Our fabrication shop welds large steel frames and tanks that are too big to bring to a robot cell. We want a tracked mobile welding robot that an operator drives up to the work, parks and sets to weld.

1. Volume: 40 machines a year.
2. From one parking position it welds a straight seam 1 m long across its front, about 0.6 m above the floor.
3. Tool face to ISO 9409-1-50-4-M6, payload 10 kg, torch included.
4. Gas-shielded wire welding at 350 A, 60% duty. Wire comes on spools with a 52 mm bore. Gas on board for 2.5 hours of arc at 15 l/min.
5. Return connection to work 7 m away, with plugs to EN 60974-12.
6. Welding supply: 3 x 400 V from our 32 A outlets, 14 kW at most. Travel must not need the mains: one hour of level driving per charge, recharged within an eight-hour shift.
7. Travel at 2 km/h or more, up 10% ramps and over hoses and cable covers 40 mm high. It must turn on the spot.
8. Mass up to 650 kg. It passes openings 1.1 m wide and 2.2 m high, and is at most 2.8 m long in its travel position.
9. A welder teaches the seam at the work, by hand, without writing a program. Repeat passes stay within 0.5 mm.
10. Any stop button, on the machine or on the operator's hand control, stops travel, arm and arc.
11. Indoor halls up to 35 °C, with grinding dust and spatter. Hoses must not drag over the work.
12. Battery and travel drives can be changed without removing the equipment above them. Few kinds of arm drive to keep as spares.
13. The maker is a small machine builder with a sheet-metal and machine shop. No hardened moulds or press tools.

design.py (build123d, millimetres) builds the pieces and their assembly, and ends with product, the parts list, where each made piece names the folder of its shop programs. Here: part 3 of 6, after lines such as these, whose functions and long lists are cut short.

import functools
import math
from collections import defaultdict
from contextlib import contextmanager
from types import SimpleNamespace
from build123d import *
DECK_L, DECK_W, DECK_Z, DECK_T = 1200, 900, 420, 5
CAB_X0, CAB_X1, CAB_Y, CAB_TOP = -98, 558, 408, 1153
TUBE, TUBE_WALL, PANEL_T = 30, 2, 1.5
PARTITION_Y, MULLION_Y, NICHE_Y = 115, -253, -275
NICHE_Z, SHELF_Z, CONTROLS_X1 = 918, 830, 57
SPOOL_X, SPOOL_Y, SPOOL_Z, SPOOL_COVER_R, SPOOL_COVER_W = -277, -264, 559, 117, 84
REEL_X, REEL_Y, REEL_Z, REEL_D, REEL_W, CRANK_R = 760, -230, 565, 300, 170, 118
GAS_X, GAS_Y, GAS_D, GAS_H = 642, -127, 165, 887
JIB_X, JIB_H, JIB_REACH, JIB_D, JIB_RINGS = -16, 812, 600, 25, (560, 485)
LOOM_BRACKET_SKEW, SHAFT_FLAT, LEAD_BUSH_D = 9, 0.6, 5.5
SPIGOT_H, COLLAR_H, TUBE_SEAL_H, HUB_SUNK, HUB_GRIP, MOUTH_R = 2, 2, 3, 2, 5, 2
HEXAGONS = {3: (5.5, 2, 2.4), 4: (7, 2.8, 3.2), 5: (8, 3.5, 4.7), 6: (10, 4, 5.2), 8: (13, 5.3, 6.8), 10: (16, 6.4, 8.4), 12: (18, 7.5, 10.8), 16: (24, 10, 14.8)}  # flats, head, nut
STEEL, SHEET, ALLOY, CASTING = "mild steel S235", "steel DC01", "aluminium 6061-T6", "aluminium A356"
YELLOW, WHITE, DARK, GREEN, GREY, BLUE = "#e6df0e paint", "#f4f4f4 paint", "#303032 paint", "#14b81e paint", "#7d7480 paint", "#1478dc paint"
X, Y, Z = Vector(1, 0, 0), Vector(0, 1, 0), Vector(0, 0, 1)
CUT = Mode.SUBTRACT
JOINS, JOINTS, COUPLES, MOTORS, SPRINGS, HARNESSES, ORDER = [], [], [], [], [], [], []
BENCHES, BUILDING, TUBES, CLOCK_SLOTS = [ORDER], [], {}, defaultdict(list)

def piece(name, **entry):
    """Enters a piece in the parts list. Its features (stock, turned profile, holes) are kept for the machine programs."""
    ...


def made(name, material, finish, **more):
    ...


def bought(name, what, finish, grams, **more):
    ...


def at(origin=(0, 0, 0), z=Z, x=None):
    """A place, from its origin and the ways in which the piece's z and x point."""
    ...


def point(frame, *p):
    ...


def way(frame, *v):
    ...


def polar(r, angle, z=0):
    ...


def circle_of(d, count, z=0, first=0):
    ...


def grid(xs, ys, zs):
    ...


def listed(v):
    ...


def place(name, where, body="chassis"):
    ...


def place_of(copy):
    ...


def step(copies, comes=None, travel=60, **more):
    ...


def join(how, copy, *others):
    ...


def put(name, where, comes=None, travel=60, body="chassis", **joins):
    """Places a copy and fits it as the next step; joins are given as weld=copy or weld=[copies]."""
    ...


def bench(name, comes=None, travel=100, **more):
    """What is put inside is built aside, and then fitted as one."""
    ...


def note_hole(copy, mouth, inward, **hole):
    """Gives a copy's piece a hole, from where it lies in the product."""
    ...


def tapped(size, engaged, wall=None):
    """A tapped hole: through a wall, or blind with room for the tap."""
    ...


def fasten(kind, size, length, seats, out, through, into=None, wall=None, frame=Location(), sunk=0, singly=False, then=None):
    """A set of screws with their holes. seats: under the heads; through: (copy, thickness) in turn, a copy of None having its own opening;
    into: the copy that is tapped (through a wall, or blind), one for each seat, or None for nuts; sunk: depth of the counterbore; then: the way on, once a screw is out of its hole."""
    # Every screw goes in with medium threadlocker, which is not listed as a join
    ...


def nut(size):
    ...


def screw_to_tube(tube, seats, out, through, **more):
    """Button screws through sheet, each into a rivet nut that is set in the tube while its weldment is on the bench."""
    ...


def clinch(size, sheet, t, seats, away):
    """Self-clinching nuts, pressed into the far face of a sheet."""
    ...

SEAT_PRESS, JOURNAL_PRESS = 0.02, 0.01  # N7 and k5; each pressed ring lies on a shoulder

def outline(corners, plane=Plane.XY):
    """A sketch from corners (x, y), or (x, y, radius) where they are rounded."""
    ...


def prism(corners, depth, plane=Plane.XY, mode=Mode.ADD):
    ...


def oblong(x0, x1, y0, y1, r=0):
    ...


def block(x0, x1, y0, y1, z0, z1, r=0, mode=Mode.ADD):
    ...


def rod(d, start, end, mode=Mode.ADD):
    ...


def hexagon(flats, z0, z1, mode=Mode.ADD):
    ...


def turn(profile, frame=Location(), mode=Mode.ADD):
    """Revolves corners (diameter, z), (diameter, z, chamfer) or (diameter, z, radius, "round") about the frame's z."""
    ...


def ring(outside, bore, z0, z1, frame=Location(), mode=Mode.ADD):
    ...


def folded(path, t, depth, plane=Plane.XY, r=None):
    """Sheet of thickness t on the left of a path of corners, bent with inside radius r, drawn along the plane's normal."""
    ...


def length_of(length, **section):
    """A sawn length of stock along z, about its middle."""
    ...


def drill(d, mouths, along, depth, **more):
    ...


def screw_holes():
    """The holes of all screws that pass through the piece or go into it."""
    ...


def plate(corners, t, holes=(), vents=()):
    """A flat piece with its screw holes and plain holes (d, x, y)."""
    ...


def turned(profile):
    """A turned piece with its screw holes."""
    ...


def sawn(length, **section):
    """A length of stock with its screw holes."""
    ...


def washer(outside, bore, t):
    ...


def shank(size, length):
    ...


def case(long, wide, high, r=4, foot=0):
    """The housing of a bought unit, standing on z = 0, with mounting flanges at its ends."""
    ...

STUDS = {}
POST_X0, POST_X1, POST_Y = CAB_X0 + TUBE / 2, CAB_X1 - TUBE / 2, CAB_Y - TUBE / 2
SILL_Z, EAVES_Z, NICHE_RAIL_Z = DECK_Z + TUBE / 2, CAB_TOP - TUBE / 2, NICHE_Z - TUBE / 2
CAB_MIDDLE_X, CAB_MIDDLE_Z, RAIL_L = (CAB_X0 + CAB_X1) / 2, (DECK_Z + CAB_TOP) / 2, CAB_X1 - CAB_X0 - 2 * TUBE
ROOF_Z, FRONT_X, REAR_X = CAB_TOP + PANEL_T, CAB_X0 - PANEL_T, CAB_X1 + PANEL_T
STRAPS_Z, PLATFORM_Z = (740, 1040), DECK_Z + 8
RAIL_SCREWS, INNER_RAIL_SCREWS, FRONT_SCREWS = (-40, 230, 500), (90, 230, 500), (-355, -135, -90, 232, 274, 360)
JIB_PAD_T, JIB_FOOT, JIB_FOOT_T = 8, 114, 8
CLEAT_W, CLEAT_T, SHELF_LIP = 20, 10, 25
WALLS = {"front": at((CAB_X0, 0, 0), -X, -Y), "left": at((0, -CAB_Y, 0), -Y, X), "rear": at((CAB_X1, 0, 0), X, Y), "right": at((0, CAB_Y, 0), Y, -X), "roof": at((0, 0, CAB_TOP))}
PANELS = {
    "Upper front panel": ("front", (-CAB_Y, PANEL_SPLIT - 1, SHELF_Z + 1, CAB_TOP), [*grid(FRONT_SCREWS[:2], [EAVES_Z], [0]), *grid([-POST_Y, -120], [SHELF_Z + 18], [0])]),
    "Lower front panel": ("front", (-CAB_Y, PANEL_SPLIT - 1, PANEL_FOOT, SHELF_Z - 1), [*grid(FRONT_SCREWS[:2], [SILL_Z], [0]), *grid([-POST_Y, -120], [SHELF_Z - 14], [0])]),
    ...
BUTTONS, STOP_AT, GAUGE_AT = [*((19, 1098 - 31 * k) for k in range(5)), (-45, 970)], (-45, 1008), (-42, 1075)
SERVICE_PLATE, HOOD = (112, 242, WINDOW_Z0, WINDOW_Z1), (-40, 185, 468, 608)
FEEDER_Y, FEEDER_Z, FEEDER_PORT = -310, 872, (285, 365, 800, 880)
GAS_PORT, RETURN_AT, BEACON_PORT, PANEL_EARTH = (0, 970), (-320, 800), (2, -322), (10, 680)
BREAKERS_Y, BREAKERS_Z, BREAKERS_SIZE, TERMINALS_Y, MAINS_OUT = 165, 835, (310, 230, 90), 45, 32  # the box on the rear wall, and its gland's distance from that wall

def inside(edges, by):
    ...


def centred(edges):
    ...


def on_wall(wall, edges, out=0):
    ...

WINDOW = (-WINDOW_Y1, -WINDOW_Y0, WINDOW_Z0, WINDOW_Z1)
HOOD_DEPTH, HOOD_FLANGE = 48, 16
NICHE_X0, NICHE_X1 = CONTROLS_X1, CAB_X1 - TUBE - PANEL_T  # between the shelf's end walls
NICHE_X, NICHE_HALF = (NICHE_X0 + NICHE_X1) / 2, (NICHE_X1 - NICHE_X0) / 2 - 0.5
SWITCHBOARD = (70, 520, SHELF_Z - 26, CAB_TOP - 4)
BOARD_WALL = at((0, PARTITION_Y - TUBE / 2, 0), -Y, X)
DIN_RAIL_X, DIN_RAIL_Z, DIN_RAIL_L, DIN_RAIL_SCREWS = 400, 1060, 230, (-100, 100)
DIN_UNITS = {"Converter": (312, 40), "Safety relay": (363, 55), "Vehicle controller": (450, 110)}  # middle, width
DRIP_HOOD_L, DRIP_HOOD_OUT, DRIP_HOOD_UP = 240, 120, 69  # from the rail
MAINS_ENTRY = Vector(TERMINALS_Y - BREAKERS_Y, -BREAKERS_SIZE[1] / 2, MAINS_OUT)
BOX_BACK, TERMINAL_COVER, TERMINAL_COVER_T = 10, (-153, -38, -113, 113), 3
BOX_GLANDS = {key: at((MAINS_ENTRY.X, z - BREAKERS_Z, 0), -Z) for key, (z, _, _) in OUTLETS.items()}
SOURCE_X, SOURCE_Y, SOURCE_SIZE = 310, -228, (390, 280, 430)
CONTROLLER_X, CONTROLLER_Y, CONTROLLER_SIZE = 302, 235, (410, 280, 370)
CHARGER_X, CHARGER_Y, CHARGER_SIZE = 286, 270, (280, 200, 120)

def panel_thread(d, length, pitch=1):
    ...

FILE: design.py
@bought("Return socket", "welding panel socket 50-70, 400 A, insulated", "black plastic", 90, threads=panel_thread(25, 12, 1.5))
def make_return_socket():
    return turned([(0, -24), (20, -24), (20, -12), (25, -12), (25, 0), (38, 0), (36, 14), (13, 14), (13, -6), (0, -6)])


@bought("Grommet", "rubber grommet for a 20 mm hole in 1.5 mm sheet", "black rubber", 3, material="rubber EPDM")
def make_grommet():
    return turned([(14, -2), (23, -2), (23, 0), (20, 0), (20, PANEL_T), (34, PANEL_T), (32, PANEL_T + 3), (14, PANEL_T + 3)])


RECEIVER_X, RECEIVER_Y, RECEIVER_SIZE = 170, -328, (150, 68, 62)


@bought("Radio receiver", "base station 24 V of the wireless safety pendant, with CAN, safe Ethernet and two stop contacts", "#9d98a0 plastic", 450)
def make_radio_receiver():
    with BuildPart() as part:
        case(*RECEIVER_SIZE, 2)
        screw_holes()
    return part.part


PENDANT = "wireless safety pendant for driving and teaching, with display, keys, emergency stop, three-position enabling switch, battery and rubber back"
PENDANT_H, PENDANT_HEAD, PENDANT_GRIP, PENDANT_SCREEN = 39, 47, 40, (-42, 0, -36, 36)  # head and grip: half their widths


@bought("Teach pendant", PENDANT, "#ff9414 plastic", 680)
def make_teach_pendant():
    side = [(-57, PENDANT_HEAD), (32, PENDANT_HEAD), (60, PENDANT_GRIP), (154, PENDANT_GRIP)]
    with BuildPart() as part:
        prism([*((x, -y) for x, y in side), *side[::-1]], PENDANT_H)
        block(*PENDANT_SCREEN, PENDANT_H - 1, PENDANT_H, mode=CUT)
        block(61, 62.5, -PENDANT_GRIP, PENDANT_GRIP, 0, PENDANT_H, mode=CUT)  # seam between head and grip
        block(61, 62.5, 1 - PENDANT_GRIP, PENDANT_GRIP - 1, 0, PENDANT_H - 1)
        with Locations(grid([94, 117, 140], [-24, 0, 24], [PENDANT_H])):
            Cylinder(8, 4)
        block(75, 135, PENDANT_GRIP, PENDANT_GRIP + 6, 10, 26)  # enabling switch
    return part.part


@bought("Pendant display", PENDANT, "black plastic", 8)
def make_pendant_display():
    with BuildPart() as part:
        block(*PENDANT_SCREEN, PENDANT_H - 1, PENDANT_H)
    return part.part


@bought("Pendant stop", PENDANT, "#e01418 plastic", 6)
def make_pendant_stop():
    """On the far side of the head"""
    with BuildPart() as part:
        turn([(0, 0), (14, 0), (14, 4), (26, 4), (26, 11, 2), (0, 11)], at((-10, PENDANT_HEAD, PENDANT_H / 2), Y))
    return part.part


BEACON_X, BEACON_Y, BEACON_Z, BEACON_W, BEACON_L, BEACON_BRACKET_T, BEACON_GLAND = 40, -327, 1254, 108, 114, 4, 22


@bought("Beacon", "sounder with flashing beacon 24 V 10 W", "#e0101a plastic", 900)
def make_beacon():
    """Its back lies on x = 0; the horn's axis is x."""
    r = BEACON_W / 2
    with BuildPart() as part:
        prism([(-r, r), (-r, -r, r - 4), (r, -r, r - 4), (r, r)], BEACON_L, Plane.YZ.offset(-BEACON_L))
        face = at((-BEACON_L, 0, 0), -X)
        ring(98, 88, 0, 5, face)
        turn([(40, -18), (84, -4), (84, 0), (40, 0)], face, CUT)
        turn([(0, 0), (24, 0), (20, 8, 2), (0, 8)], face)
        rod(72, (-BEACON_L / 2, 0, r), (-BEACON_L / 2, 0, r + 72))
        with Locations((-BEACON_L / 2, 0, r + 72)):
            Sphere(35)
        for angle, z in ((212, 30), (236, 54)):  # the lamp's screws
            rod(4, *(Vector(-BEACON_L / 2, 0) + polar(reach, angle, r + z) for reach in (34, 37.5)))
        for z in (-36, 44):  # ears
            prism(oblong(-r - 12, r + 12, z - 8, z + 8, 5), 5, Plane.YZ.offset(-5))
        turn([(0, r - 6), (22, r - 6), (22, r + 5), (18, r + 5), (18, r + BEACON_GLAND, 3), (0, r + BEACON_GLAND)], at((BEACON_PORT[0] - BEACON_X, BEACON_PORT[1] - BEACON_Y, 0), -Z))
        screw_holes()
    return part.part


@made("Beacon bracket", STEEL, YELLOW)
def make_beacon_bracket():
    with BuildPart() as part:
        folded([(0, BEACON_Z - ROOF_Z + 48), (0, 0), (52, 0)], BEACON_BRACKET_T, BEACON_W + 18, Plane.XZ.offset(-BEACON_W / 2 - 4))
        screw_holes()
    return part.part


FRAME, GLANDS = [], {}


def member(name, middle, along, out, comes, welded=()):
    FRAME.append(put(name, at(middle, along, out), comes, weld=list(welded)))
    TUBES[FRAME[-1]] = BENCHES[1], TUBE_WALL
    return FRAME[-1]


def screw_to_frame(copy, seats, out, t, **more):
    """Screws a sheet to the tubes that lie behind its seats."""
    def off_axis(tube, p):
        own = point(place_of(tube).inverse(), p)
        return math.hypot(own.X, own.Y) + abs(own.Z) / 1000
    sets = defaultdict(list)
    for seat in seats:
        sets[min(FRAME, key=lambda tube: off_axis(tube, seat - out * (t + TUBE / 2)))].append(seat)
    for tube, some in sets.items():
        screw_to_tube(tube, some, out, [(copy, t)], **more)


@contextmanager
def fitted_panel(name, path=None):
    """A panel gets its fittings on the bench, and is then screwed to the frame."""
    wall, edges, screws = PANELS[name]
    out = way(WALLS[wall], Z)
    with bench(name.lower(), path=path) if path else bench(name.lower(), out):
        yield put(name, on_wall(wall, edges))
    screw_to_frame(f"{name}-1", [point(WALLS[wall], s + Z * PANEL_T) for s in screws], out, PANEL_T)


def fit_panel(name):
    wall, edges, screws = PANELS[name]
    out = way(WALLS[wall], Z)
    screw_to_frame(put(name, on_wall(wall, edges), out), [point(WALLS[wall], s + Z * PANEL_T) for s in screws], out, PANEL_T)


def put_through(name, d, wall, where, face=PANEL_T):
    """A threaded fitting with its lock nut."""
    out = way(WALLS[wall], Z)
    put(name, WALLS[wall] * Pos(*where, face), out)
    put(f"Lock nut M{d}", WALLS[wall] * Pos(*where, -4), -out)

def fit_cabinet():
    for name, x, y, (long, wide, _) in (("Welding source", SOURCE_X, SOURCE_Y, SOURCE_SIZE), ("Arm controller", CONTROLLER_X, CONTROLLER_Y, CONTROLLER_SIZE)):
        unit = put(name, Pos(x, y, DECK_Z), Z)
        fasten("Cap screw", 5, 8, grid([-long / 2 - 10, long / 2 + 10], [24 - wide / 2, wide / 2 - 24], [3]), Z, [(unit, 3)], "Deck plate-1", DECK_T, place_of(unit))
    with bench("cabinet frame", Z, 460):
        posts, sills, eaves, mullions = {}, {}, {}, {}
        for end, x in ((-1, POST_X0), (1, POST_X1)):
            with bench(f"{'front' if end < 0 else 'rear'} frame", X if end > 0 else None):
                sills[end] = member("Cross sill", (x, 0, SILL_Z), Y * -end, X * end, None)
                for s in (-1, 1):
                    posts[end, s] = member("Corner post", (x, s * POST_Y, CAB_MIDDLE_Z), Z, X * end, Y * s, [sills[end]])
                mullions[end] = [member("Mullion", (x, y, CAB_MIDDLE_Z), Z, X * end, Z, [sills[end]]) for y in ((PARTITION_Y, MULLION_Y) if end < 0 else (PARTITION_Y,))]
                eaves[end] = member("Cross sill", (x, 0, EAVES_Z), Y * -end, X * end, Z, [posts[end, -1], posts[end, 1], *mullions[end]])
                for z in STRAPS_Z if end > 0 else ():
                    member("Strap rail", (x, (PARTITION_Y - POST_Y) / 2, z), Y, X, X, [posts[end, -1], mullions[end][0]])
            if end < 0:
                rails = [*(("Side sill", s * POST_Y, SILL_Z, s) for s in (-1, 1)), *(("Eaves rail", s * POST_Y, EAVES_Z, s) for s in (-1, 1)), ("Niche rail", -POST_Y, NICHE_RAIL_Z, -1),
                         ("Shelf rail", PARTITION_Y, SHELF_Z - TUBE / 2, -1), *(("Roof rail", y, EAVES_Z, -1) for y in (PARTITION_Y, NICHE_Y))]
                lengthwise = [member(name, (CAB_MIDDLE_X, y, z), X * s, Y * s, X) for name, y, z, s in rails]
                for wall_x in (NICHE_X0 - PANEL_T, NICHE_X1):
                    put("Niche end", at((wall_x, 0, 0), X, Y), X, CAB_X1 - wall_x, weld=["Niche rail-1", "Eaves rail-1", "Roof rail-2"])
            for rail, (name, y, _, _) in zip(lengthwise, rails):
                join("weld", rail, posts[end, y / POST_Y] if abs(y) == POST_Y else eaves[end] if name == "Roof rail" else mullions[end][0])
        cleats = [put("Shelf cleat", at((CAB_MIDDLE_X + end * (RAIL_L - CLEAT_W) / 2, POST_Y, SHELF_Z - CLEAT_T / 2), Y, X), X * -end, weld=posts[end, 1]) for end in (-1, 1)]
        STUDS["frame"] = put("Earth stud", at((45, PARTITION_Y - TUBE / 2, SHELF_Z - TUBE / 2), -Y), -Y, weld="Shelf rail-1")
        STUDS["mullion"] = put("Earth stud", at((POST_X1, PARTITION_Y - TUBE / 2, PANEL_EARTH[1]), -Y), -Y, weld=mullions[1][0])
        put("Jib pad", Pos(JIB_X, 0, CAB_TOP - JIB_PAD_T), Z, weld=[eaves[-1], *lengthwise[-2:]])
    for s, sill in zip((-1, 1), lengthwise):
        seats = grid([CAB_MIDDLE_X + d for d in (-235, -80, 80, 235)], [s * POST_Y], [DECK_Z + TUBE_WALL])
        for seat in seats:  # the head passes the upper wall
            note_hole(sill, seat + Z * (TUBE - TUBE_WALL), -Z, d=12, depth=TUBE_WALL)
        fasten("Cap screw", 5, 8, seats, Z, [(sill, TUBE_WALL)], "Deck plate-1", DECK_T, then=Y * s * 60)
    step([place("Hatch edging", Pos(0, 0, DECK_Z))], in_place="wound")  # a strip, pushed on round the opening
    join("glue", "Hatch edging-1", "Deck plate-1")

    with bench("upper shelf", path=[[0, 0, 10], [0, 340, 0]]):
        shelf = put("Upper shelf", Pos(CAB_MIDDLE_X, PARTITION_Y, SHELF_Z))
        charger = put("Charger", Pos(CHARGER_X, CHARGER_Y, SHELF_Z + 2), Z)
        fasten("Button screw", 5, 10, grid([-120, 120], [-70, 70], [-2]), -Z, [(shelf, 2)], charger, frame=place_of(charger))
    screw_to_frame(shelf, grid([0, 460], [PARTITION_Y + 4], [SHELF_Z + 2]), Z, 2, then=Y * 340)
    fasten("Button screw", 5, 10, [place_of(cleat).position + Z * (CLEAT_T / 2 + 2) for cleat in cleats], Z, [(shelf, 2)], cleats, CLEAT_T, singly=True)
    with bench("switchboard", path=[[0, -20, 0], [0, 0, 400]]):
        board = put("Switchboard plate", BOARD_WALL * Pos(sum(SWITCHBOARD[:2]) / 2, sum(SWITCHBOARD[2:]) / 2))
        STUDS["plate"] = put("Earth stud", BOARD_WALL * Pos(110, 960, 2), -Y, weld=board)
        nuts = clinch(4, board, 2, [point(BOARD_WALL, DIN_RAIL_X + x, DIN_RAIL_Z, 0) for x in DIN_RAIL_SCREWS], Y)
        rail = put("DIN rail", BOARD_WALL * Pos(DIN_RAIL_X, DIN_RAIL_Z, 2), -Y)
        fasten("Button screw", 4, 8, grid(DIN_RAIL_SCREWS, [0], [1]), Z, [(rail, 1), (None, 2)], nuts, 2, place_of(rail))
        for name, (x, _) in DIN_UNITS.items():
            put(name, BOARD_WALL * Pos(x, DIN_RAIL_Z, 2), -Y, snap=rail)
        seats = [point(place_of(rail), x, DRIP_HOOD_UP - 13, -2) for x in DIN_RAIL_SCREWS]
        with bench("drip hood", Z):
            nuts = clinch(4, put("Drip hood", place_of(rail)), 1, [seat - Y * 3 for seat in seats], -Y)
        fasten("Button screw", 4, 8, seats, Y, [(board, 2), (None, 1)], nuts, 2)
    screw_to_frame(board, grid(INNER_RAIL_SCREWS, [PARTITION_Y - TUBE / 2 - 2], [SHELF_Z - TUBE / 2, EAVES_Z]), -Y, 2)
    seats = grid([76, 280], [NICHE_Y - TUBE / 2 - 12], [NICHE_Z + PANEL_T])
    with bench("niche back", Z, 260):
        back = put("Niche back", at((NICHE_X, NICHE_Y - TUBE / 2, NICHE_Z - PANEL_T), -Y, X))
        nuts = clinch(3, back, PANEL_T, [seat - Z * 2 * PANEL_T for seat in seats], -Z)
    screw_to_frame(back, grid(INNER_RAIL_SCREWS, [NICHE_Y - TUBE / 2 - PANEL_T], [EAVES_Z]), -Y, PANEL_T)
    with bench("niche", path=[[0, 0, 6], [0, -160, 0]]):
        niche = put("Niche floor", Pos(NICHE_X, -CAB_Y, NICHE_Z))
        receiver = put("Radio receiver", Pos(RECEIVER_X, RECEIVER_Y, NICHE_Z + PANEL_T), Z)
        fasten("Button screw", 4, 8, grid([-55, 55], [0], [-PANEL_T]), -Z, [(niche, PANEL_T)], receiver, frame=place_of(receiver))
    screw_to_frame(niche, grid([70, 280], [-POST_Y], [NICHE_Z + PANEL_T]), Z, PANEL_T)
    fasten("Button screw", 3, 6, seats, Z, [(niche, PANEL_T), (None, PANEL_T)], nuts, PANEL_T)

    with fitted_panel("Control panel"):
        for name, edges in BUTTON_PLATES.items():
            put(name, on_wall("left", edges, PANEL_T), -Y)
        for where in BUTTONS:
            put_through("Power switch" if where == BUTTONS[0] else "Push button", 19, "left", where, 2 * PANEL_T)
        put_through("Stop button", 22, "left", STOP_AT, 2 * PANEL_T)
        put_through("Battery gauge", 22, "left", GAUGE_AT)
    with fitted_panel("Window panel") as sheet:
        left, right, low, high = inside(SERVICE_PLATE, 9)
        seats = [point(WALLS["front"], seat) for seat in grid([left, (left + right) / 2], [low, high], [0]) + grid([right], [high - 45, high], [0])]  # none behind the feeder
        nuts = clinch(3, sheet, PANEL_T, seats, X)
        with bench("cable hood", -X):
            hood = put("Cable hood", on_wall("front", HOOD, PANEL_T))
            for x in (centred(HOOD)[0], centred(HOOD)[1] - PANEL_T):
                put("Hood end", place_of(hood) * at((x, 0, 0), X, Y), X, weld=hood)
        reach = centred(HOOD)[3] + HOOD_FLANGE - 6
        fasten("Button screw", 4, 8, grid([-95, 95], [-reach, reach], [PANEL_T]), Z, [(hood, PANEL_T), (sheet, PANEL_T)], frame=place_of(hood))
        pane, frame = put("Window pane", on_wall("front", WINDOW, -2), X), put("Window frame", on_wall("front", WINDOW, PANEL_T), -X)
        left, right, low, high = inside(centred(WINDOW), 5)
        fasten("Button screw", 3, 10, [(left, 0, PANEL_T), (right, 0, PANEL_T), (0, low, PANEL_T), (0, high, PANEL_T)], Z, [(frame, PANEL_T), (sheet, PANEL_T), (pane, 2)], frame=place_of(frame))
        lid = put("Service plate", on_wall("front", SERVICE_PLATE, PANEL_T), -X)
        fasten("Button screw", 3, 6, [seat - X * 2 * PANEL_T for seat in seats], -X, [(lid, PANEL_T), (None, PANEL_T)], nuts, PANEL_T)
    with fitted_panel("Feeder panel") as sheet:
        insulator = put("Feeder insulator", FEEDER * Pos(0, 0, -FEEDER_INSULATOR_T), -X)
        feeder, rolls = put("Wire feeder", FEEDER, -X), put("Feed block", FEEDER, -X)
        fasten("Cap screw", 6, 16, grid([-32], [-56, 36], [74]), Z, [(rolls, 6)], feeder, frame=FEEDER)
        put("Feeder outlet", FEEDER, Z)
        note_hole(rolls, point(FEEDER, 0, 54, WIRE_OUT), -Z, **tapped(12, 12))
        seats = grid([-29, 57], [-84, 32], [-FEEDER_INSULATOR_T - PANEL_T])
        for seat in seats:
            note_hole(sheet, point(FEEDER, seat), -X, d=8.5, depth=PANEL_T)
            note_hole(insulator, point(FEEDER, seat + Z * PANEL_T), -X, d=8.2, depth=FEEDER_INSULATOR_T)
        step([place("Insulating bush", FEEDER * Pos(seat)) for seat in seats], X, 10)
        fasten("Button screw", 6, 16, [seat - Z * BUSH_SHOULDER for seat in seats], -Z, [(None, BUSH_SHOULDER + PANEL_T + FEEDER_INSULATOR_T)], feeder, frame=FEEDER)
    with fitted_panel("Rear panel", [[10, 0, 0], [0, 0, FOOT_RING_H + 2], [90, 0, 0]]) as sheet:
        STUDS["panel"] = put("Earth stud", at((CAB_X1, *PANEL_EARTH), -X), -X, weld=sheet)
        box = put("Breaker box", WALLS["rear"] * Pos(BREAKERS_Y, BREAKERS_Z, PANEL_T), X)
        fasten("Button screw", 5, 10, grid([-20, 135], [-95, 95], [-PANEL_T]), -Z, [(sheet, PANEL_T)], box, frame=place_of(box))
        put("Mains gland", place_of(box) * at(MAINS_ENTRY, -Y), -Z)
        for (key, where), name in zip(BOX_GLANDS.items(), ("Source gland", "Supply gland", "Supply gland", "Earth gland")):
            GLANDS[key] = put(name, place_of(box) * where, -X)
        put_through("Return socket", 25, "rear", RETURN_AT)
        put("Grommet", WALLS["rear"] * Pos(*GAS_PORT), X, snap=sheet)
    fit_rear()
    wire_power()
    lid = put("Terminal cover", place_of(box) * Pos(0, 0, BREAKERS_SIZE[2]), X)
    left, right, low, high = inside(TERMINAL_COVER, 6)
    fasten("Button screw", 4, 12, grid([left, right], [low, high], [TERMINAL_COVER_T]), Z, [(lid, TERMINAL_COVER_T)], box, frame=place_of(lid))
    wire_controls()
    wire_data()
    wire_feed()
    wire_beacon()
    with fitted_panel("Roof") as roof:
        port = put("Port plate", WALLS["roof"] * Pos(*BEACON_PORT, PANEL_T), Z)
        fasten("Button screw", 3, 6, grid([-18, 18], [-18, 18], [PANEL_T]), Z, [(port, PANEL_T), (roof, PANEL_T)], frame=place_of(port))
        put("Grommet", place_of(port), Z, snap=port)
    with bench("beacon", Z, 40):
        bracket = put("Beacon bracket", Pos(BEACON_X, BEACON_Y, ROOF_Z))
        beacon = put("Beacon", Pos(BEACON_X, BEACON_Y, BEACON_Z), -X)
        fasten("Button screw", 5, 16, grid([BEACON_BRACKET_T], [-38, 38], [-14, 38]), X, [(bracket, BEACON_BRACKET_T)], beacon, frame=place_of(beacon))
    for tube, y in (("Eaves rail-1", 7 - POST_Y), ("Roof rail-2", NICHE_Y - 5)):
        screw_to_tube(tube, [Vector(BEACON_X + 32, y, ROOF_Z + BEACON_BRACKET_T)], Z, [(bracket, BEACON_BRACKET_T), (roof, PANEL_T)])
    for name in ("Upper front panel", "Lower front panel", "Left panel", "Right panel"):
        fit_panel(name)
    step([place(name, Pos(368, -352, NICHE_Z + PANEL_T)) for name in ("Teach pendant", "Pendant display", "Pendant stop")], -Y, 140)
    join("rests", "Teach pendant-1", niche)
    join("glue", "Pendant display-1", "Teach pendant-1")


BUTTON_PLATES = {"Button plate": (-7, 45, 954, 1122), "Stop plate": (-73, -17, 951, 1030)}


def button_plate(name, holes):
    x0, x1, y0, y1 = BUTTON_PLATES[name]
    return plate(oblong(*centred(BUTTON_PLATES[name]), 2), PANEL_T, [(d, x - (x0 + x1) / 2, y - (y0 + y1) / 2) for d, x, y in holes])


@made("Button plate", "stainless steel 304", "stainless steel")
def make_button_plate():
    return button_plate("Button plate", [(19.3, *b) for b in BUTTONS[:5]])


@made("Stop plate", "stainless steel 304", "stainless steel")
def make_stop_plate():
    return button_plate("Stop plate", [(19.3, *BUTTONS[5]), (22.3, *STOP_AT)])


# ---------------------------------------------------------------- wire feeder and spool stand

FEEDER_INSULATOR_T, WIRE_OUT = 4, 96  # the wire runs this far in front of the feeder's back
FEEDER_EDGE, BUSH_SHOULDER, BUSH_NECK = -50, 3, 5  # the case's side toward the service plate
FEEDER = at((FRONT_X - FEEDER_INSULATOR_T, FEEDER_Y, FEEDER_Z), -X, -Y)


@made("Feeder insulator", "acetal (POM)", "black plastic")
def make_feeder_insulator():
    """Lies under the whole back of the feeder, and stands out beyond it toward the panel's screws."""
    with BuildPart() as part:
        block(FEEDER_EDGE - 5, 100, -98, 98, 0, FEEDER_INSULATOR_T, 3)
        block(FEEDER_PORT[0] + FEEDER_Y + 2, FEEDER_PORT[1] + FEEDER_Y - 2, FEEDER_PORT[2] - FEEDER_Z + 2, FEEDER_PORT[3] - FEEDER_Z - 2, 0, FEEDER_INSULATOR_T, 3, CUT)
        screw_holes()
    return part.part


@bought("Insulating bush", f"nylon shoulder bush M6, 16 x {BUSH_SHOULDER} with a neck of 8 x {BUSH_NECK}", "white plastic", 0.7, material="PA6")
def make_insulating_bush():
    """With the insulator, it keeps weld current out of the cabinet's earth; its neck runs through the panel and on into the insulator."""
    return turned([(6.2, -BUSH_SHOULDER), (16, -BUSH_SHOULDER), (16, 0), (8, 0), (8, BUSH_NECK), (6.2, BUSH_NECK)])


@bought("Wire feeder", "wire feeder 42 V 60 W, 2 to 25 m/min, with tachometer and gas valve", "#4c484e paint", 4600)
def make_wire_feeder():
    with BuildPart() as part:
        block(FEEDER_EDGE, 100, -93, 93, 0, 68, 3)
        block(-92, FEEDER_EDGE + 4, -93, 93, 64, 68)  # the front plate runs on and carries the motor
        rod(22, (-70, 72, 64), (-70, 72, 68), CUT)
        with Locations(grid(range(10, 50, 9), [93], [34])):  # vents in the top
            Box(4, 4, 44, mode=CUT)
        for x, y in ((-8, 82), (30, 82), (58, 82), (92, 82), (58, -84), (92, -84)):  # cover screws
            rod(6, (x, y, 68), (x, y, 70))
        block(50, 52, -93, 93, 66, 68, mode=CUT)
        block(98, 100, -93, 93, 30, 32, mode=CUT)
        with Locations(grid([64, 74, 84], [45], [68])):
            Box(5, 56, 6, mode=CUT)
        turn([(0, -62), (38, -62, 4), (38, 66, 4), (0, 66)], at((-92, 0, 80), Y))  # motor
        for y in (-50, 50):  # seams of its end caps
            ring(40, 36, y, y + 2, at((-92, 0, 80), Y))
        turn([(0, 93), (26, 93), (26, 100), (20, 100), (22, 116, 2), (0, 116)], at((66, 0, 32), Y))  # speed knob
        rod(18, (-8, 93, 18), (-8, 112, 18))
        for y in (-80, 42):
            rod(14, (44, y, 68), (44, y, 82))
        for y, z in ((-78, 58), (-66, 58), (62, 58), (74, 58), (-78, 22), (78, 22)):
            rod(6, (100, y, z), (102, y, z))
        screw_holes()
    return part.part


@bought("Feed block", "four-roll wire drive block with pressure adjusters, wire 0.8 to 1.6", "#eeeeee paint", 900)
def make_feed_block():
    """Roll carrier, with the two pressure adjusters on its side."""
    with BuildPart() as part:
        prism(oblong(-24, 22, 68, 120, 4), 128, Plane.XZ.offset(-54))
        for y in (-42, 22):
            turn([(0, 22), (30, 22), (30, 27), (14, 27), (14, 33, 1), (0, 33)], at((0, y, WIRE_OUT + 2), X))
        for y in (-64, -10, 44):  # pivots of the pressure arms
            rod(9, (22, y, 80), (25, y, 80))
        block(20, 22, -11, -9, 88, 116, mode=CUT)  # the two arms part here
        rod(12, (0, -74, WIRE_OUT), (0, -108, WIRE_OUT))
        rod(17, (0, -74, WIRE_OUT), (0, -84, WIRE_OUT))  # nut of the inlet guide
        block(-40, -18, -66, 46, 68, 74)
        screw_holes()
    return part.part


@bought("Feeder outlet", "central torch connector", "brass", 150, threads=[{"male": True, "d": 12, "pitch": 1.75, "from": [0, 54, WIRE_OUT], "to": [0, 42, WIRE_OUT]}])
def make_feeder_outlet():
    with BuildPart() as part:
        turn([(0, 42), (12, 42), (12, 54), (25, 54), (25, 78), (18, 78), (18, 86), (16, 86), (16, 110, 1), (0, 110)], at((0, 0, WIRE_OUT), Y))
    return part.part


STAND_SECTION, STAND_X, STAND_TOPS, STAND_FOOT_L, STAND_T = dict(w=20, h=20, wall=2, r=3), (-348, -235), (652, 866), 200, 3
STAND_Y, GUARD_W = SPOOL_Y + STAND_T + 10, 96
GUARD_PATH = [(-57, 112), (-5, 222), (35, 222)]  # from the spool's axis
SPOOL = at((SPOOL_X, SPOOL_Y, SPOOL_Z), -Y, X)
SPOOL_COVER_ARC, SPOOL_COVER_T, SPOOL_RIM_R = (112, 245), 2, 92  # the arc: start, sweep


@made("Stand foot", STEEL, YELLOW)
def make_stand_foot():
    return sawn(STAND_FOOT_L, **STAND_SECTION)


@made("Short upright", STEEL, YELLOW)
def make_short_upright():
    return sawn(STAND_TOPS[0] - DECK_Z - 20, **STAND_SECTION)


@made("Tall upright", STEEL, YELLOW)
def make_tall_upright():
    return sawn(STAND_TOPS[1] - DECK_Z - 20, **STAND_SECTION)


@made("Stand plate", STEEL, YELLOW)
def make_stand_plate():
    (x0, x1), (z0, z1) = (x - SPOOL_X for x in STAND_X), (z - SPOOL_Z for z in STAND_TOPS)
    return plate([(x0 - 4, -50), (x1 + 4, -50), (x1 + 4, z1), (x1 - 12, z1), (x0 - 4, z0)], STAND_T, [(12.5, 0, 0)])


@made("Wire guard", SHEET, YELLOW)
def make_wire_guard():
    with BuildPart() as part:
        folded(GUARD_PATH, 2, GUARD_W)
    return part.part


@made("Guard lip", SHEET, YELLOW)
def make_guard_lip():
    return plate([(2, 0), (116, 0), (112, -20, 3), (14, -20, 3)], 2)


@made("Spool cover back", "acrylic", "#efe6ea plastic")
def make_spool_cover_back():
    return washer(2 * SPOOL_RIM_R + 12, 12.5, SPOOL_COVER_T)


@made("Spool cover rim", "acrylic", "clear")
def make_spool_cover_rim():
    return washer(2 * SPOOL_COVER_R, 2 * SPOOL_RIM_R, SPOOL_COVER_T)


@made("Spool cover", "acrylic", "clear")
def make_spool_cover():
    with BuildPart() as part:
        section = Plane(Rot(0, 0, SPOOL_COVER_ARC[0]) * Plane.XZ.location)
        revolve(outline(oblong(SPOOL_COVER_R - SPOOL_COVER_T, SPOOL_COVER_R, 0, SPOOL_COVER_W), section), Axis.Z, SPOOL_COVER_ARC[1])
    return part.part


SPOOL_HUB = "wire spool hub for a 52 mm bore (EN ISO 544) with friction brake and hand nut"


@bought("Spool spindle", SPOOL_HUB, "steel", 260, threads=[{"male": True, "d": 12, "pitch": 1.75, "from": [0, 0, 0], "to": [0, 0, -20]}])
def make_spool_spindle():
    return turned([*shank(12, 20), (44, 0), (44, 3), (20, 3), (20, 76), (26, 76), (26, 80), (0, 80)])


@bought("Spool hub", SPOOL_HUB, "#4a444e plastic", 260)
def make_spool_hub():
    with BuildPart() as part:
        turn([(20.1, 3), (88, 3), (88, 8), (50, 8), (50, 78), (58, 78), (58, 94), (42, 94), (42, 91), (0, 91), (0, 80.2), (26.2, 80.2), (26.2, 76), (20.1, 76)])
        with Locations(circle_of(56, 8, 86)):
            Cylinder(5, 14)
    return part.part


def fit_spool_stand():
    with bench("spool stand", -Y, 260):
        sheet = put("Stand plate", SPOOL * Pos(0, 0, -STAND_T))
        feet = []
        for name, x, top in zip(("Short upright", "Tall upright"), STAND_X, STAND_TOPS):
            upright = put(name, Pos(x, STAND_Y, (top + DECK_Z + 20) / 2), Y, weld=sheet)
            feet.append(put("Stand foot", at((x, STAND_Y - 6, DECK_Z + 10), Y), -Z, weld=upright))
        guard = put("Wire guard", SPOOL, -Y, weld=sheet)
        put("Guard lip", SPOOL * at((*GUARD_PATH[0], GUARD_W - 2), Z, Vector(GUARD_PATH[1]) - Vector(GUARD_PATH[0])), -Y, weld=guard)
    for x, foot in zip(STAND_X, feet):
        seats = grid([x], [STAND_Y - 86, STAND_Y + 74], [DECK_Z + 2])
        for seat in seats:  # the head passes the upper wall
            note_hole(foot, seat + Z * 18, -Z, d=9, depth=2)
        fasten("Cap screw", 4, 6, seats, Z, [(foot, 2)], "Deck plate-1", DECK_T, then=Z * 20)
    with bench("spool cover", -Y, 220):
        rim = put("Spool cover rim", SPOOL * Pos(0, 0, SPOOL_COVER_T), -Y, glue=put("Spool cover back", SPOOL))
        put("Spool cover", SPOOL * Pos(0, 0, 2 * SPOOL_COVER_T), -Y, glue=rim)
    # The hub is drawn empty; it takes a 200 mm spool, whose wire runs up behind the guard into the feed block
    hub = [place("Spool spindle", SPOOL * Pos(0, 0, SPOOL_COVER_T)), place("Spool hub", SPOOL * Pos(0, 0, SPOOL_COVER_T), "spool")]
    step(hub, -Y, 220)
    put(nut(12), SPOOL * at((0, 0, -STAND_T), -Z), Y)
    JOINTS.append({"name": "spool", "type": "hinge", "on": "chassis", "moves": "spool", "at": listed(SPOOL.position), "axis": listed(Y), "holds_by": hub})


# ---------------------------------------------------------------- gas cylinder and reel

REEL_POST, REEL_SHAFT_D, REEL_DISC_T, REEL_CORE_D, REEL_POST_Y = 40, 20, 3, 159, REEL_Y + 24
REEL = at((REEL_X, REEL_Y, REEL_Z), -Y, X)
REEL_BUSH_L, DRAG_T, PRESSURE_T, REEL_FLATS = REEL_POST + 4, 4, 3, 17
DRAG_SPRING = dict(wire=3, outer=30, active_coils=2.5, free_length=31, fitted_length=20)  # 17 N/mm: 185 N give 1.3 Nm of drag
DRAG_SEAT = -REEL_BUSH_L - DRAG_T - PRESSURE_T
REEL_SHAFT_END, REEL_FLATS_ROOT = DRAG_SEAT - DRAG_SPRING["fitted_length"] + 2.5, DRAG_SEAT + PRESSURE_T + 2  # the end stops the nut before the spring is solid
BUSH_D, BUSH_PRESS, BUSH_PLAY = 24, 0.06, 0.14  # pressing closes a bush by 0.05
FOOT_RING_R, FOOT_RING_T, FOOT_RING_H, FOOT_RING_ARC = 88, 3, 28, (-145, 290)  # the arc: start, sweep
WEBBING_T, WEBBING_W = 2, 25
COIL_R, COIL_TURNS, COIL_W, TAIL_L = 116, 10, REEL_W - 3 * REEL_DISC_T - 5, 78
COIL = REEL * Pos(0, 0, 2 * REEL_DISC_T)
LEAD_START, LEAD_END = at((0, REEL_CORE_D / 2 - 15, (COIL_W + 5) / 2), -Y), at(polar(COIL_R, -70, 1.5 * COIL_W / COIL_TURNS), polar(1, 20), Z)  # on the coil


@made("Rear platform", STEEL, YELLOW)
def make_rear_platform():
    """Laps over the deck's end beam, and carries the cylinder and the reel's post"""
    near, far = REAR_X + 4.5 - DECK_L / 2, REEL_X + 32 - DECK_L / 2
    return plate([(near, REEL_Y + 2, 4), (far, REEL_Y + 2, 6), (far, REEL_Y + 70, 20), (far - 70, GAS_Y + 80, 20), (near, GAS_Y + 110, 4)], PLATFORM_Z - DECK_Z)


@bought("Gas cylinder", "shielding gas cylinder 15 l, 200 bar, with valve, built-in regulator and quick coupling", "#f0eef2 paint", 21000)
def make_gas_cylinder():
    r, h = GAS_D / 2, GAS_H
    with BuildPart() as part:
        with BuildSketch(Plane.XZ):
            with BuildLine():
                Polyline((0, h), (0, 0), (r - 6, 0), (r, 6), (r, h - 150))
                Spline((r, h - 150), (58, h - 104), (34, h - 62), tangents=[(0, 1), (0, 1)])
                Line((34, h - 62), (34, h - 52))
                RadiusArc((34, h - 52), (9, h - 27), -25)
                Polyline((9, h - 27), (9, h - 12), (21, h - 12), (24, h - 9), (24, h - 3), (21, h), (0, h))
            make_face()
        revolve(axis=Axis.Z)
        ring(GAS_D + 2, GAS_D - 1.6, h - 155, h - 152, mode=CUT)  # seam of the shoulder
        ring(71, 60, h - 60, h - 54)  # neck ring
        rod(14, (0, 0, h - 56), (0, 42, h - 56))
    return part.part


@made("Foot ring", STEEL, YELLOW)
def make_foot_ring():
    """Keeps the cylinder's foot on the platform while the straps are open."""
    with BuildPart() as part:
        section = Plane(Rot(0, 0, FOOT_RING_ARC[0]) * Plane.XZ.location)
        revolve(outline(oblong(FOOT_RING_R - FOOT_RING_T, FOOT_RING_R, 0, FOOT_RING_H), section), Axis.Z, FOOT_RING_ARC[1])
    return part.part


@bought("Cylinder strap", f"gas cylinder strap: webbing {WEBBING_W} mm with cam buckle and two screw-on end plates", "black plastic", 110)
def make_cylinder_strap():
    """The end plates stay on the wall; the buckle opens by hand."""
    r, edge = GAS_D / 2, Plane.XY.offset(-WEBBING_W / 2)
    with BuildPart() as part:
        ring(GAS_D + 2 * WEBBING_T, GAS_D, -WEBBING_W / 2, WEBBING_W / 2)
        split(bisect_by=Plane.YZ)
        folded([(-r, r + 28), (-r, r), (0, r)], WEBBING_T, WEBBING_W, edge)
        folded([(0, -r), (-r, -r), (-r, -r - 28)], WEBBING_T, WEBBING_W, edge)
        block(r + 0.5, r + 11, -20, 20, -16, 16, 3)  # buckle
        block(r + 11, r + 15, -4, 26, -11, 11)
        screw_holes()
    return part.part


@made("Reel post", STEEL, YELLOW)
def make_reel_post():
    high = REEL_Z - PLATFORM_Z + REEL_POST / 2
    with BuildPart() as part:
        length_of(high, w=REEL_POST, h=REEL_POST)
        drill(BUSH_D, [(0, -REEL_POST / 2, (high - REEL_POST) / 2)], Y, REEL_POST, ream=True)
    return part.part


@made("Reel bush", "phosphor bronze", "bronze")
def make_reel_bush():
    return turned([(REEL_SHAFT_D, -REEL_BUSH_L, 0.4), (BUSH_D + BUSH_PRESS, -REEL_BUSH_L, 0.5), (BUSH_D + BUSH_PRESS, -4), (34, -4), (34, -0.1), (REEL_SHAFT_D, -0.1, 0.5)])


@made("Reel shaft", STEEL, GREY)
def make_reel_shaft():
    with BuildPart() as part:
        turn([(0, REEL_SHAFT_END), (REEL_SHAFT_D - BUSH_PLAY, REEL_SHAFT_END, 0.5), (REEL_SHAFT_D - BUSH_PLAY, 16, 1), (0, 16)])
        for side in (-1, 1):
            block(-REEL_SHAFT_D, REEL_SHAFT_D, side * REEL_FLATS / 2, side * REEL_SHAFT_D, REEL_SHAFT_END, REEL_FLATS_ROOT, mode=CUT)
        screw_holes()
    return part.part


@made("Inner reel disc", STEEL, GREY)
def make_inner_reel_disc():
    return washer(REEL_D, REEL_SHAFT_D + 0.2, 2 * REEL_DISC_T)


@made("Outer reel disc", STEEL, GREY)
def make_outer_reel_disc():
    return washer(REEL_D, 0, REEL_DISC_T)


@made("Reel core", STEEL, GREY)
def make_reel_core():
    with BuildPart() as part:
        length_of(REEL_W - 3 * REEL_DISC_T, d=REEL_CORE_D, wall=3)
        drill(30, [(0, REEL_CORE_D / 2, 0)], -Y, 6)  # takes the lead's plug
    return part.part


@made("Reel crank", ALLOY, "aluminium")
def make_reel_crank():
    return turned([(0, 0), (24, 0, 0.5), (24, 75, 1.5), (0, 75)])


@made("Reel drag washer", "phenolic laminate", "#5a4030 plastic")
def make_reel_drag_washer():
    """The friction lining, bonded to the post."""
    return washer(36, REEL_SHAFT_D + 1, DRAG_T)


@made("Pressure washer", "stainless steel 304", "stainless steel")
def make_pressure_washer():
    """Slides on the shaft's flats, so that the drag's torque never reaches spring or nut."""
    with BuildPart() as part:
        with BuildSketch() as bore:
            Circle(REEL_SHAFT_D / 2 + 0.15)
            Rectangle(2 * REEL_SHAFT_D, REEL_FLATS + 0.4, mode=Mode.INTERSECT)
        rod(36, (0, 0, 0), (0, 0, PRESSURE_T))
        extrude(bore.sketch, PRESSURE_T, mode=CUT)
    return part.part


@made("Drag spring", "spring steel", "blackened steel")
def make_drag_spring():
    return washer(DRAG_SPRING["outer"], DRAG_SPRING["outer"] - 2 * DRAG_SPRING["wire"], DRAG_SPRING["fitted_length"])


@piece("Drag stud", bought="ROD M8x30")
def make_drag_stud():
    """Set in the shaft with thread locker."""
    return turned([*shank(8, 30), (0, 0)])


@piece("Drag nut", bought="ISO7040 M8")
def make_drag_nut():
    """Self-locking; it sets the drag, by 0.15 Nm a turn."""
    with BuildPart() as part:
        hexagon(HEXAGONS[8][0], 0, HEXAGONS[8][2])
        turn([(0, 6.8), (12.2, 6.8), (10.4, 9.2), (0, 9.2)])
        Hole(4)
    return part.part


@made("End washer", STEEL, YELLOW)
def make_end_washer():
    return washer(36, 9, 3)


RETURN_LEAD = "welding return lead 70 mm2, 10 m, with cable plug 50-70 and switchable magnetic work clamp 400 A"


@bought("Return lead", RETURN_LEAD, "#12a4ec plastic", 7550, material="rubber CR")
def make_return_lead():
    """Stowed, with its plug tucked into the core; for welding it is run off, plugged into the return socket and clamped to the work."""
    pitch = COIL_W / COIL_TURNS
    with BuildPart() as part:
        with BuildSketch(Plane.XZ):
            add(outline(oblong(REEL_CORE_D / 2, COIL_R + 2, 0, COIL_W)))
            with Locations([(COIL_R, (k + 0.5) * pitch) for k in range(COIL_TURNS)]):
                Circle(pitch / 2 - 0.1)
        revolve(axis=Axis.Z)
        ring(WELD_D, 0, -20, 0, LEAD_START)
        ring(WELD_D, 0, 0, TAIL_L, LEAD_END)
    return part.part


@bought("Return plug", RETURN_LEAD, "black plastic", 130)
def make_return_plug():
    """Its pin has the 13 mm of EN 60974-12."""
    return turned([(0, 0), (20, 0), (27, 20), (27, 70, 1), (13, 70), (13, 89, 1), (0, 89)])


@bought("Work clamp", RETURN_LEAD, "brass", 600)
def make_work_clamp():
    """Its magnet holds it on the work, and on the reel's inner disc when stowed"""
    sole = -LEAD_END.position.Z
    with BuildPart() as part:
        prism(oblong(-14, 26, 0, 44, 4), 46, Plane.YZ.offset(sole))
        rod(12, (sole + 46, 6, 22), (sole + 52, 6, 22))
        prism(oblong(1, 11, 2, 42, 3), 14, Plane.YZ.offset(sole + 52))  # switch
    return part.part


def fit_rear():
    post = "Reel post-1"
    put("Reel bush", REEL, -Y, press=post)
    lining = put("Reel drag washer", REEL * Pos(0, 0, DRAG_SEAT + PRESSURE_T), Y, glue=post)
    with bench("reel", -Y, 80):
        inner = put("Inner reel disc", REEL, body="reel")
        shaft = put("Reel shaft", REEL, Y, body="reel", weld=inner)
        core = put("Reel core", REEL * Pos(0, 0, (REEL_W + REEL_DISC_T) / 2), -Y, body="reel", weld=inner)
        outer = put("Outer reel disc", REEL * Pos(0, 0, REEL_W - REEL_DISC_T), -Y, body="reel", weld=core)
        crank = put("Reel crank", REEL * Pos(CRANK_R, 0, REEL_W), -Y, body="reel")
        fasten("Button screw", 8, 16, [(CRANK_R, 0, REEL_W - REEL_DISC_T)], -Z, [(outer, REEL_DISC_T)], crank, frame=REEL)
    drag = put("Pressure washer", REEL * Pos(0, 0, DRAG_SEAT), Y, body="reel")
    note_hole(shaft, point(REEL, 0, 0, REEL_SHAFT_END), -Y, **tapped(8, 12))
    put("Drag stud", REEL * at((0, 0, REEL_SHAFT_END - 18), -Z), Y, body="reel")
    spring = put("Drag spring", REEL * Pos(0, 0, DRAG_SEAT - DRAG_SPRING["fitted_length"]), Y, body="reel")
    SPRINGS.append({"copy": spring, "from": ["reel", listed(place_of(spring).position)], "to": ["reel", listed(place_of(drag).position)]})
    put("End washer", place_of(spring) * Pos(0, 0, -3), Y, body="reel")
    put("Drag nut", place_of(spring) * at((0, 0, -3), -Z), Y, body="reel")
    step([place(name, COIL * where, "reel") for name, where in (("Return lead", Location()), ("Return plug", LEAD_START), ("Work clamp", LEAD_END * Pos(0, 0, TAIL_L)))], in_place="wound")
    JOINTS.append({"name": "reel", "type": "hinge", "on": "chassis", "moves": "reel", "at": listed(REEL.position), "axis": listed(Y), "holds_by": [drag, lining]})
    step([place("Gas cylinder", Pos(GAS_X, GAS_Y, PLATFORM_Z) * Rot(0, 0, -45))], path=[[0, 0, FOOT_RING_H + 5], listed(polar(300, 42))])
    join("rests", "Gas cylinder-1", "Rear platform-1")
    for k, z in enumerate(STRAPS_Z, 1):
        strap = put("Cylinder strap", Pos(GAS_X, GAS_Y, z), X, GAS_D + 20)
        screw_to_tube(f"Strap rail-{k}", grid([REAR_X + WEBBING_T], [GAS_Y + s * (GAS_D / 2 + 18) for s in (-1, 1)], [z]), X, [(strap, WEBBING_T), ("Rear panel-1", PANEL_T)])


# ---------------------------------------------------------------- hose jib

SLEEVE_D, SLEEVE_L, PIVOT_D, BOOM_DROP, RING_R, RING_WIRE = 34, 62, 20, 16, 25, 5
MAST_L = JIB_H - JIB_FOOT_T - SLEEVE_L
JIB = Pos(JIB_X, 0, ROOF_Z)
PIVOT = JIB * Pos(0, 0, JIB_H - SLEEVE_L)
BOOM_SEAT, BOOM_Z = 14, ROOF_Z + JIB_H + 2 - BOOM_DROP
BALANCER = Pos(JIB_X - JIB_RINGS[0], 0, BOOM_Z - JIB_D / 2 - RING_R + RING_WIRE / 2)


@made("Jib foot", STEEL, YELLOW)
def make_jib_foot():
    return plate(oblong(-JIB_FOOT / 2, JIB_FOOT / 2, -JIB_FOOT / 2, JIB_FOOT / 2, 8), JIB_FOOT_T, [(10, 0, 0)])


@made("Jib gusset", STEEL, YELLOW)
def make_jib_gusset():
    return plate([(0, 0), (38, 0), (38, 16), (7, 92), (0, 92)], 5)


@made("Mast", STEEL, YELLOW)
def make_mast():
    return sawn(MAST_L, d=JIB_D, wall=3)

@made("Jib pivot", "structural steel S355", "blackened steel")
def make_jib_pivot():
    return turned([(0, -30), (18.8, -30, 1), (18.8, 0), (JIB_D, 0), (JIB_D, 2), (PIVOT_D - BUSH_PLAY, 2), (PIVOT_D - BUSH_PLAY, SLEEVE_L + 4.3, 0.5), (0, SLEEVE_L + 4.3)])


@made("Jib bush", "phosphor bronze", "bronze")
def make_jib_bush():
    return turned([(PIVOT_D, -2, 0.4), (30, -2), (30, 0), (BUSH_D + BUSH_PRESS, 0), (BUSH_D + BUSH_PRESS, SLEEVE_L, 0.5), (PIVOT_D, SLEEVE_L)])


@made("Jib sleeve", STEEL, YELLOW)
def make_jib_sleeve():
    with BuildPart() as part:
        turn([(BUSH_D, 0, 0.5), (SLEEVE_D, 0, 1), (SLEEVE_D, SLEEVE_L, 1), (BUSH_D, SLEEVE_L)])
        drill(JIB_D, [(-SLEEVE_D / 2, 0, SLEEVE_L - BOOM_DROP - 2)], X, SLEEVE_D / 2 - BOOM_SEAT, flat=True)
    return part.part


@made("Boom", STEEL, YELLOW)
def make_boom():
    with BuildPart() as part:
        length_of(JIB_REACH - BOOM_SEAT, d=JIB_D, wall=3)
        drill(3, [(JIB_D / 2, 0, 0)], -X, 3.5)  # vent for welding
    return part.part


@made("Boom cap", STEEL, YELLOW)
def make_boom_cap():
    return washer(30, 0, 3)


@made("Hanging ring", STEEL, YELLOW)
def make_hanging_ring():
    with BuildPart() as part:
        with BuildSketch():
            with Locations((RING_R, 0)):
                Circle(RING_WIRE / 2)
        revolve(axis=Axis.Y, revolution_arc=180)
    return part.part


BALANCER_NAME, BALANCER_DROP, SLING_DROP = "spring balancer 1.5 to 3 kg with 1.5 m rope and snap hooks", 84, 168
BALANCER_ROPE = [[body, listed(point(BALANCER, -8, 0, -BALANCER_DROP - down)), listed(-Z)] for body, down in (("jib", 26), ("hook", 46))]


@bought("Balancer", BALANCER_NAME, "#f4dc6c paint", 800)
def make_balancer():
    """z = 0 is where its hook bears."""
    with BuildPart() as part:
        turn([(0, -8), (62, -8, 3), (70, 2), (108, 38), (0, 38)], at((0, 0, -BALANCER_DROP), X))
        block(8, 34, -60, -16, -BALANCER_DROP - 60, -BALANCER_DROP - 8, mode=CUT)  # window over the rope's drum
        block(-16, 6, -30, 14, -BALANCER_DROP - 36, -BALANCER_DROP - 6, 3)
        for k in range(4):  # the drum's turns
            ring(66 + 7 * k, 0, 9 + 6 * k, 13 + 6 * k, at((0, 0, -BALANCER_DROP), X))
        rod(26, (-16, 0, 4 - BALANCER_DROP), (0, 0, 4 - BALANCER_DROP))
        rod(12, (-20, 0, 4 - BALANCER_DROP), (0, 0, 4 - BALANCER_DROP))  # spindle that sets the spring
        prism([(-8, -56), (26, -48), (8, -30), (-8, -30)], 14, Plane.XZ.offset(-7))
        rod(13, (0, 0, -32), (0, 0, -17))
        with Locations(at((0, 0, -8), X)):
            Torus(10.3, 2)
    return part.part


@bought("Balancer drum", BALANCER_NAME, "black plastic", 500)
def make_balancer_drum():
    with BuildPart() as part:
        back = at((0, 0, -BALANCER_DROP), X)
        turn([(0, 38), (116, 38), (116, 46), (96, 54), (0, 54)], back)
        for ear in circle_of(118, 5, 0, 90):
            rod(12, point(back, ear + Z * 38), point(back, ear + Z * 48))
    return part.part


@bought("Balancer hook", BALANCER_NAME, "steel", 50)
def make_balancer_hook():
    with BuildPart() as part:
        top = -BALANCER_DROP - 36
        turn([(0, top), (14, top), (14, top - 26, 2), (7, top - 26), (7, 11 - SLING_DROP), (0, 11 - SLING_DROP)], at((-8, 0, 0)))
        with Locations(at((-8, 0, -SLING_DROP), X)):
            Torus(11, 2)
    return part.part


def fit_jib():
    with bench("mast", Z):
        foot = put("Jib foot", JIB)
        mast = put("Mast", JIB * Pos(0, 0, JIB_FOOT_T + MAST_L / 2), Z, weld=foot)
        for out in (X, Y, -X, -Y):
            put("Jib gusset", JIB * at(out * JIB_D / 2 + Z * JIB_FOOT_T - out.cross(Z) * 2.5, out.cross(Z), out), out, weld=[foot, mast])
        pivot = put("Jib pivot", PIVOT, Z, weld=mast)
    fasten("Button screw", 8, 20, grid([-42, 42], [-42, 42], [JIB_FOOT_T]), Z, [(foot, JIB_FOOT_T), ("Roof-1", PANEL_T)], "Jib pad-1", JIB_PAD_T, JIB)
    with bench("boom", Z):
        sleeve = put("Jib sleeve", PIVOT * Pos(0, 0, 4), body="jib")
        boom = put("Boom", at((JIB_X - (JIB_REACH + BOOM_SEAT) / 2, 0, BOOM_Z), -X, -Z), -X, body="jib", weld=sleeve)
        put("Boom cap", at((JIB_X - JIB_REACH, 0, BOOM_Z), -X), -X, body="jib", weld=boom)
        rings = [put("Hanging ring", Pos(JIB_X - reach, 0, BOOM_Z - JIB_D / 2), -Z, body="jib", weld=boom) for reach in JIB_RINGS]
        # The sleeve is reamed again after welding
        put("Jib bush", PIVOT * Pos(0, 0, 4), -Z, 80, "jib", press=sleeve)
    put("End washer", PIVOT * Pos(0, 0, SLEEVE_L + 4.3), Z)
    fasten("Button screw", 8, 16, [(0, 0, SLEEVE_L + 7.3)], Z, [(None, 3)], pivot, frame=PIVOT)
    step([place("Balancer", BALANCER, "jib"), place("Balancer drum", BALANCER, "jib"), place("Balancer hook", BALANCER, "hook")], in_place="opened")  # hung on by its snap hook
    join("linked", "Balancer-1", rings[0])
    JOINTS.append({"name": "jib", "type": "hinge", "on": "chassis", "moves": "jib", "at": listed(PIVOT.position), "axis": listed(Z)})
    # The rope pays out at any angle of the jib, but has room for its whole length only beside the deck
    JOINTS.append({"name": "rope", "type": "cord", "on": "jib", "moves": "hook", "at": BALANCER_ROPE[0][1], "axis": listed(-Z), "range": [0, 1500], "after": {"jib": 90}, "holds_by": "load"})


# ---------------------------------------------------------------- drive cartridges of the arm


def motor_housing(j):
    """Carries the reducer on its spigot, the shaft seal, the front bearing and the bonded stator."""
    seat, width = j.bearing[1] - SEAT_PRESS / 2, j.bearing[2]
    front, spigot = -j.flange, j.out_d + 3.96
    return turned([(seat, front - 2, 0.5), (spigot, front - 2, 0.5), (spigot, front), (j.d, front), (j.d, 0), (j.pilot - 0.08, 0), (j.pilot - 0.08, 6, 1),
                   (j.case, 6), (j.case, j.shield_z), (j.stator[0] + 0.1, j.shield_z, 0.4), (j.stator[0] + 0.1, j.stator_z), (j.stator[0] - 4, j.stator_z),
                   (j.stator[0] - 4, j.seat), (seat, j.seat, 0.5), (seat, j.seat - width), (seat - 4, j.seat - width), (seat - 4, front + 3), (seat, front + 3)])


def end_shield(j):
    """The rear bearing slides in; a spring washer takes up its play while the retaining compound sets."""
    seat, width = j.bearing[1] + 0.02, j.bearing[2]
    with BuildPart() as part:
        turn([(seat, -2, 0.5), (j.stator[0] + 0.06, -2, 0.5), (j.stator[0] + 0.06, 0), (j.case, 0), (j.case, width), (seat - 4, width), (seat - 4, width - 1), (seat, width - 1)])
        drill(LEAD_BUSH_D, [(-j.lead_r, 0, width)], -Z, width + 2)  # motor leads
        screw_holes()
    return part.part


def preload_washer(j):
    """Bowed, 1.3 high when free; it has a gap of 1."""
    seat = j.bearing[1]
    with BuildPart() as part:
        with BuildSketch(Plane.XZ):
            with BuildLine():
                lower, upper = (ThreePointArc((-seat / 2, z), (0, z + 1), (seat / 2, z)) for z in (0, 0.3))
                add([lower, upper])
                Line(lower @ 0, upper @ 0)
                Line(lower @ 1, upper @ 1)
            make_face()
        extrude(amount=seat, both=True)
        ring(seat - 0.4, seat - 4.4, -1, 3, mode=Mode.INTERSECT)
    return part.part


def shaft_flats(j):
    """From the axis to the flats that drive the wave generator and the brake hub, and each pair's end and root."""
    return (j.bearing[0] - 1) / 2 - SHAFT_FLAT, [(TUBE_SEAL_H - j.flange - 14, -j.flange - 4), (j.brake_top - HUB_SUNK + HUB_GRIP, j.brake_z + 1)]


def flatted(j, profile):
    """A hub whose bore has the shaft's two flats, between the profile's first and last corner."""
    flat = shaft_flats(j)[0] + 0.1
    with BuildPart() as part:
        turn(profile)
        for side in (-1, 1):
            block(-5, 5, side * flat, side * (flat + 1), profile[0][1], profile[-1][1])
    return part.part


def wave_generator(j):
    bore, d = j.bearing[0] - 0.97, j.out_d - 18.4
    return flatted(j, [(bore, TUBE_SEAL_H), (j.tube_seal, TUBE_SEAL_H), (j.tube_seal, 0), (d, 0), (d, 10), (bore, 10)])


def rotor_shaft(j):
    """Hollow; from the front: wave generator, seal and bearing, rotor, bearing, brake hub and encoder hub."""
    d, _, width = j.bearing
    flat, ends = shaft_flats(j)
    (front, nose), (tail, hub) = ends
    journal, body = d + JOURNAL_PRESS, d + 2.5
    with BuildPart() as part:
        turn([(j.bore, front), (d - 1, front, 0.4), (d - 1, nose), (journal, nose + 1), (journal, j.seat), (body, j.seat), (body, j.shield_z - 2),
              (journal, j.shield_z - 2), (journal, hub - 1), (d - 1, hub), (d - 1, tail, 0.4), (j.bore, tail)])
        for end in ends:
            for side in (-1, 1):
                block(-d, d, side * flat, side * d, *sorted(end), mode=CUT)
    return part.part


def tube_length(j):
    return j.tube_end + j.output - SPIGOT_H


def cable_tube(j):
    """Turns with the output, keeps the loom off the rotor shaft and carries the output's encoder disc.
    It is ground but for a collar, which the torque sensor's spigot holds in the reducer; a bearing centres its far end."""
    (d, bore), length = j.tube, tube_length(j)
    with BuildPart() as part:
        length_of(length, d=d + 1, wall=(d + 1 - bore) / 2)
        turn([*tube_outside(j), (d + 2, length / 2), (d + 2, COLLAR_H - length / 2)], mode=CUT)
    return part.part


def tube_outside(j):
    d, end = j.tube[0] - 0.01, tube_length(j) / 2
    return [(d, COLLAR_H - end), (d, end)]


def reducer_case(j):
    """Circular spline and the outer ring of the crossed-roller bearing."""
    back, front = -j.flange, -j.flange - j.ring
    return turned([(j.out_d + 0.4, front), (j.d, front, 0.5), (j.d, back), (j.out_d + 4, back), (j.out_d + 4, back - 3), (j.out_d - 15.6, back - 3),
                   (j.out_d - 15.6, back - 12), (j.out_d + 0.4, back - 12)])


def reducer_output(j):
    """Flexspline cup on the inner ring of the crossed-roller bearing."""
    back, front, tube = -j.flange, -j.output, j.tube[0]
    recess, collar = front + SPIGOT_H + 0.2, front + SPIGOT_H + COLLAR_H
    return turned([(tube + 0.02, collar), (tube + 1.2, collar), (tube + 1.2, recess), (j.spigot, recess), (j.spigot, front, 0.3), (j.out_d, front, 0.5), (j.out_d, back - 13),
                   (j.out_d - 16, back - 13), (j.out_d - 16, back - 4), (j.out_d - 18, back - 4), (j.out_d - 18, back - 15), (tube + 0.02, back - 15)])


def torque_sensor(j):
    """Hub and rim joined by a thin gauged web; z = 0 is the face on the reducer, in which a spigot centres it and two dowels clock it."""
    t, bore, spigot = j.sensor_t, j.tube[1] - 0.2, j.spigot - 0.02
    with BuildPart() as part:
        turn([(bore, -t - 3, MOUTH_R, "round"), (j.sensor_pilot - 0.04, -t - 3, 0.5), (j.sensor_pilot - 0.04, -t), (j.sensor_d, -t), (j.sensor_d, -0.5), (j.sensor_pilot + 3, -0.5),
              (j.sensor_pilot + 3, 3 - t), (j.sensor_pilot - 1, 3 - t), (j.sensor_pilot - 1, 0), (spigot, 0), (spigot, SPIGOT_H, 0.3), (bore, SPIGOT_H)])
        turn([(0, -t - 5), (3.98, -t - 5, 0.5), (3.98, -t), (0, -t)], Pos(j.outer[0] / 2, 0))  # dowel
        screw_holes()
    return part.part


def brake_body(j):
    shaft, disc = j.bearing[0], 2 * j.lead_r - 8
    with BuildPart() as part:
        turn([(shaft + 7, 0), (j.case, 0), (j.case, j.brake_t), (shaft + 7, j.brake_t), (shaft + 7, 5.2), (disc, 5.2), (disc, 1.8), (shaft + 7, 1.8)])
        drill(5, [(-j.lead_r, 0, j.brake_t)], -Z, j.brake_t)
        screw_holes()
    return part.part
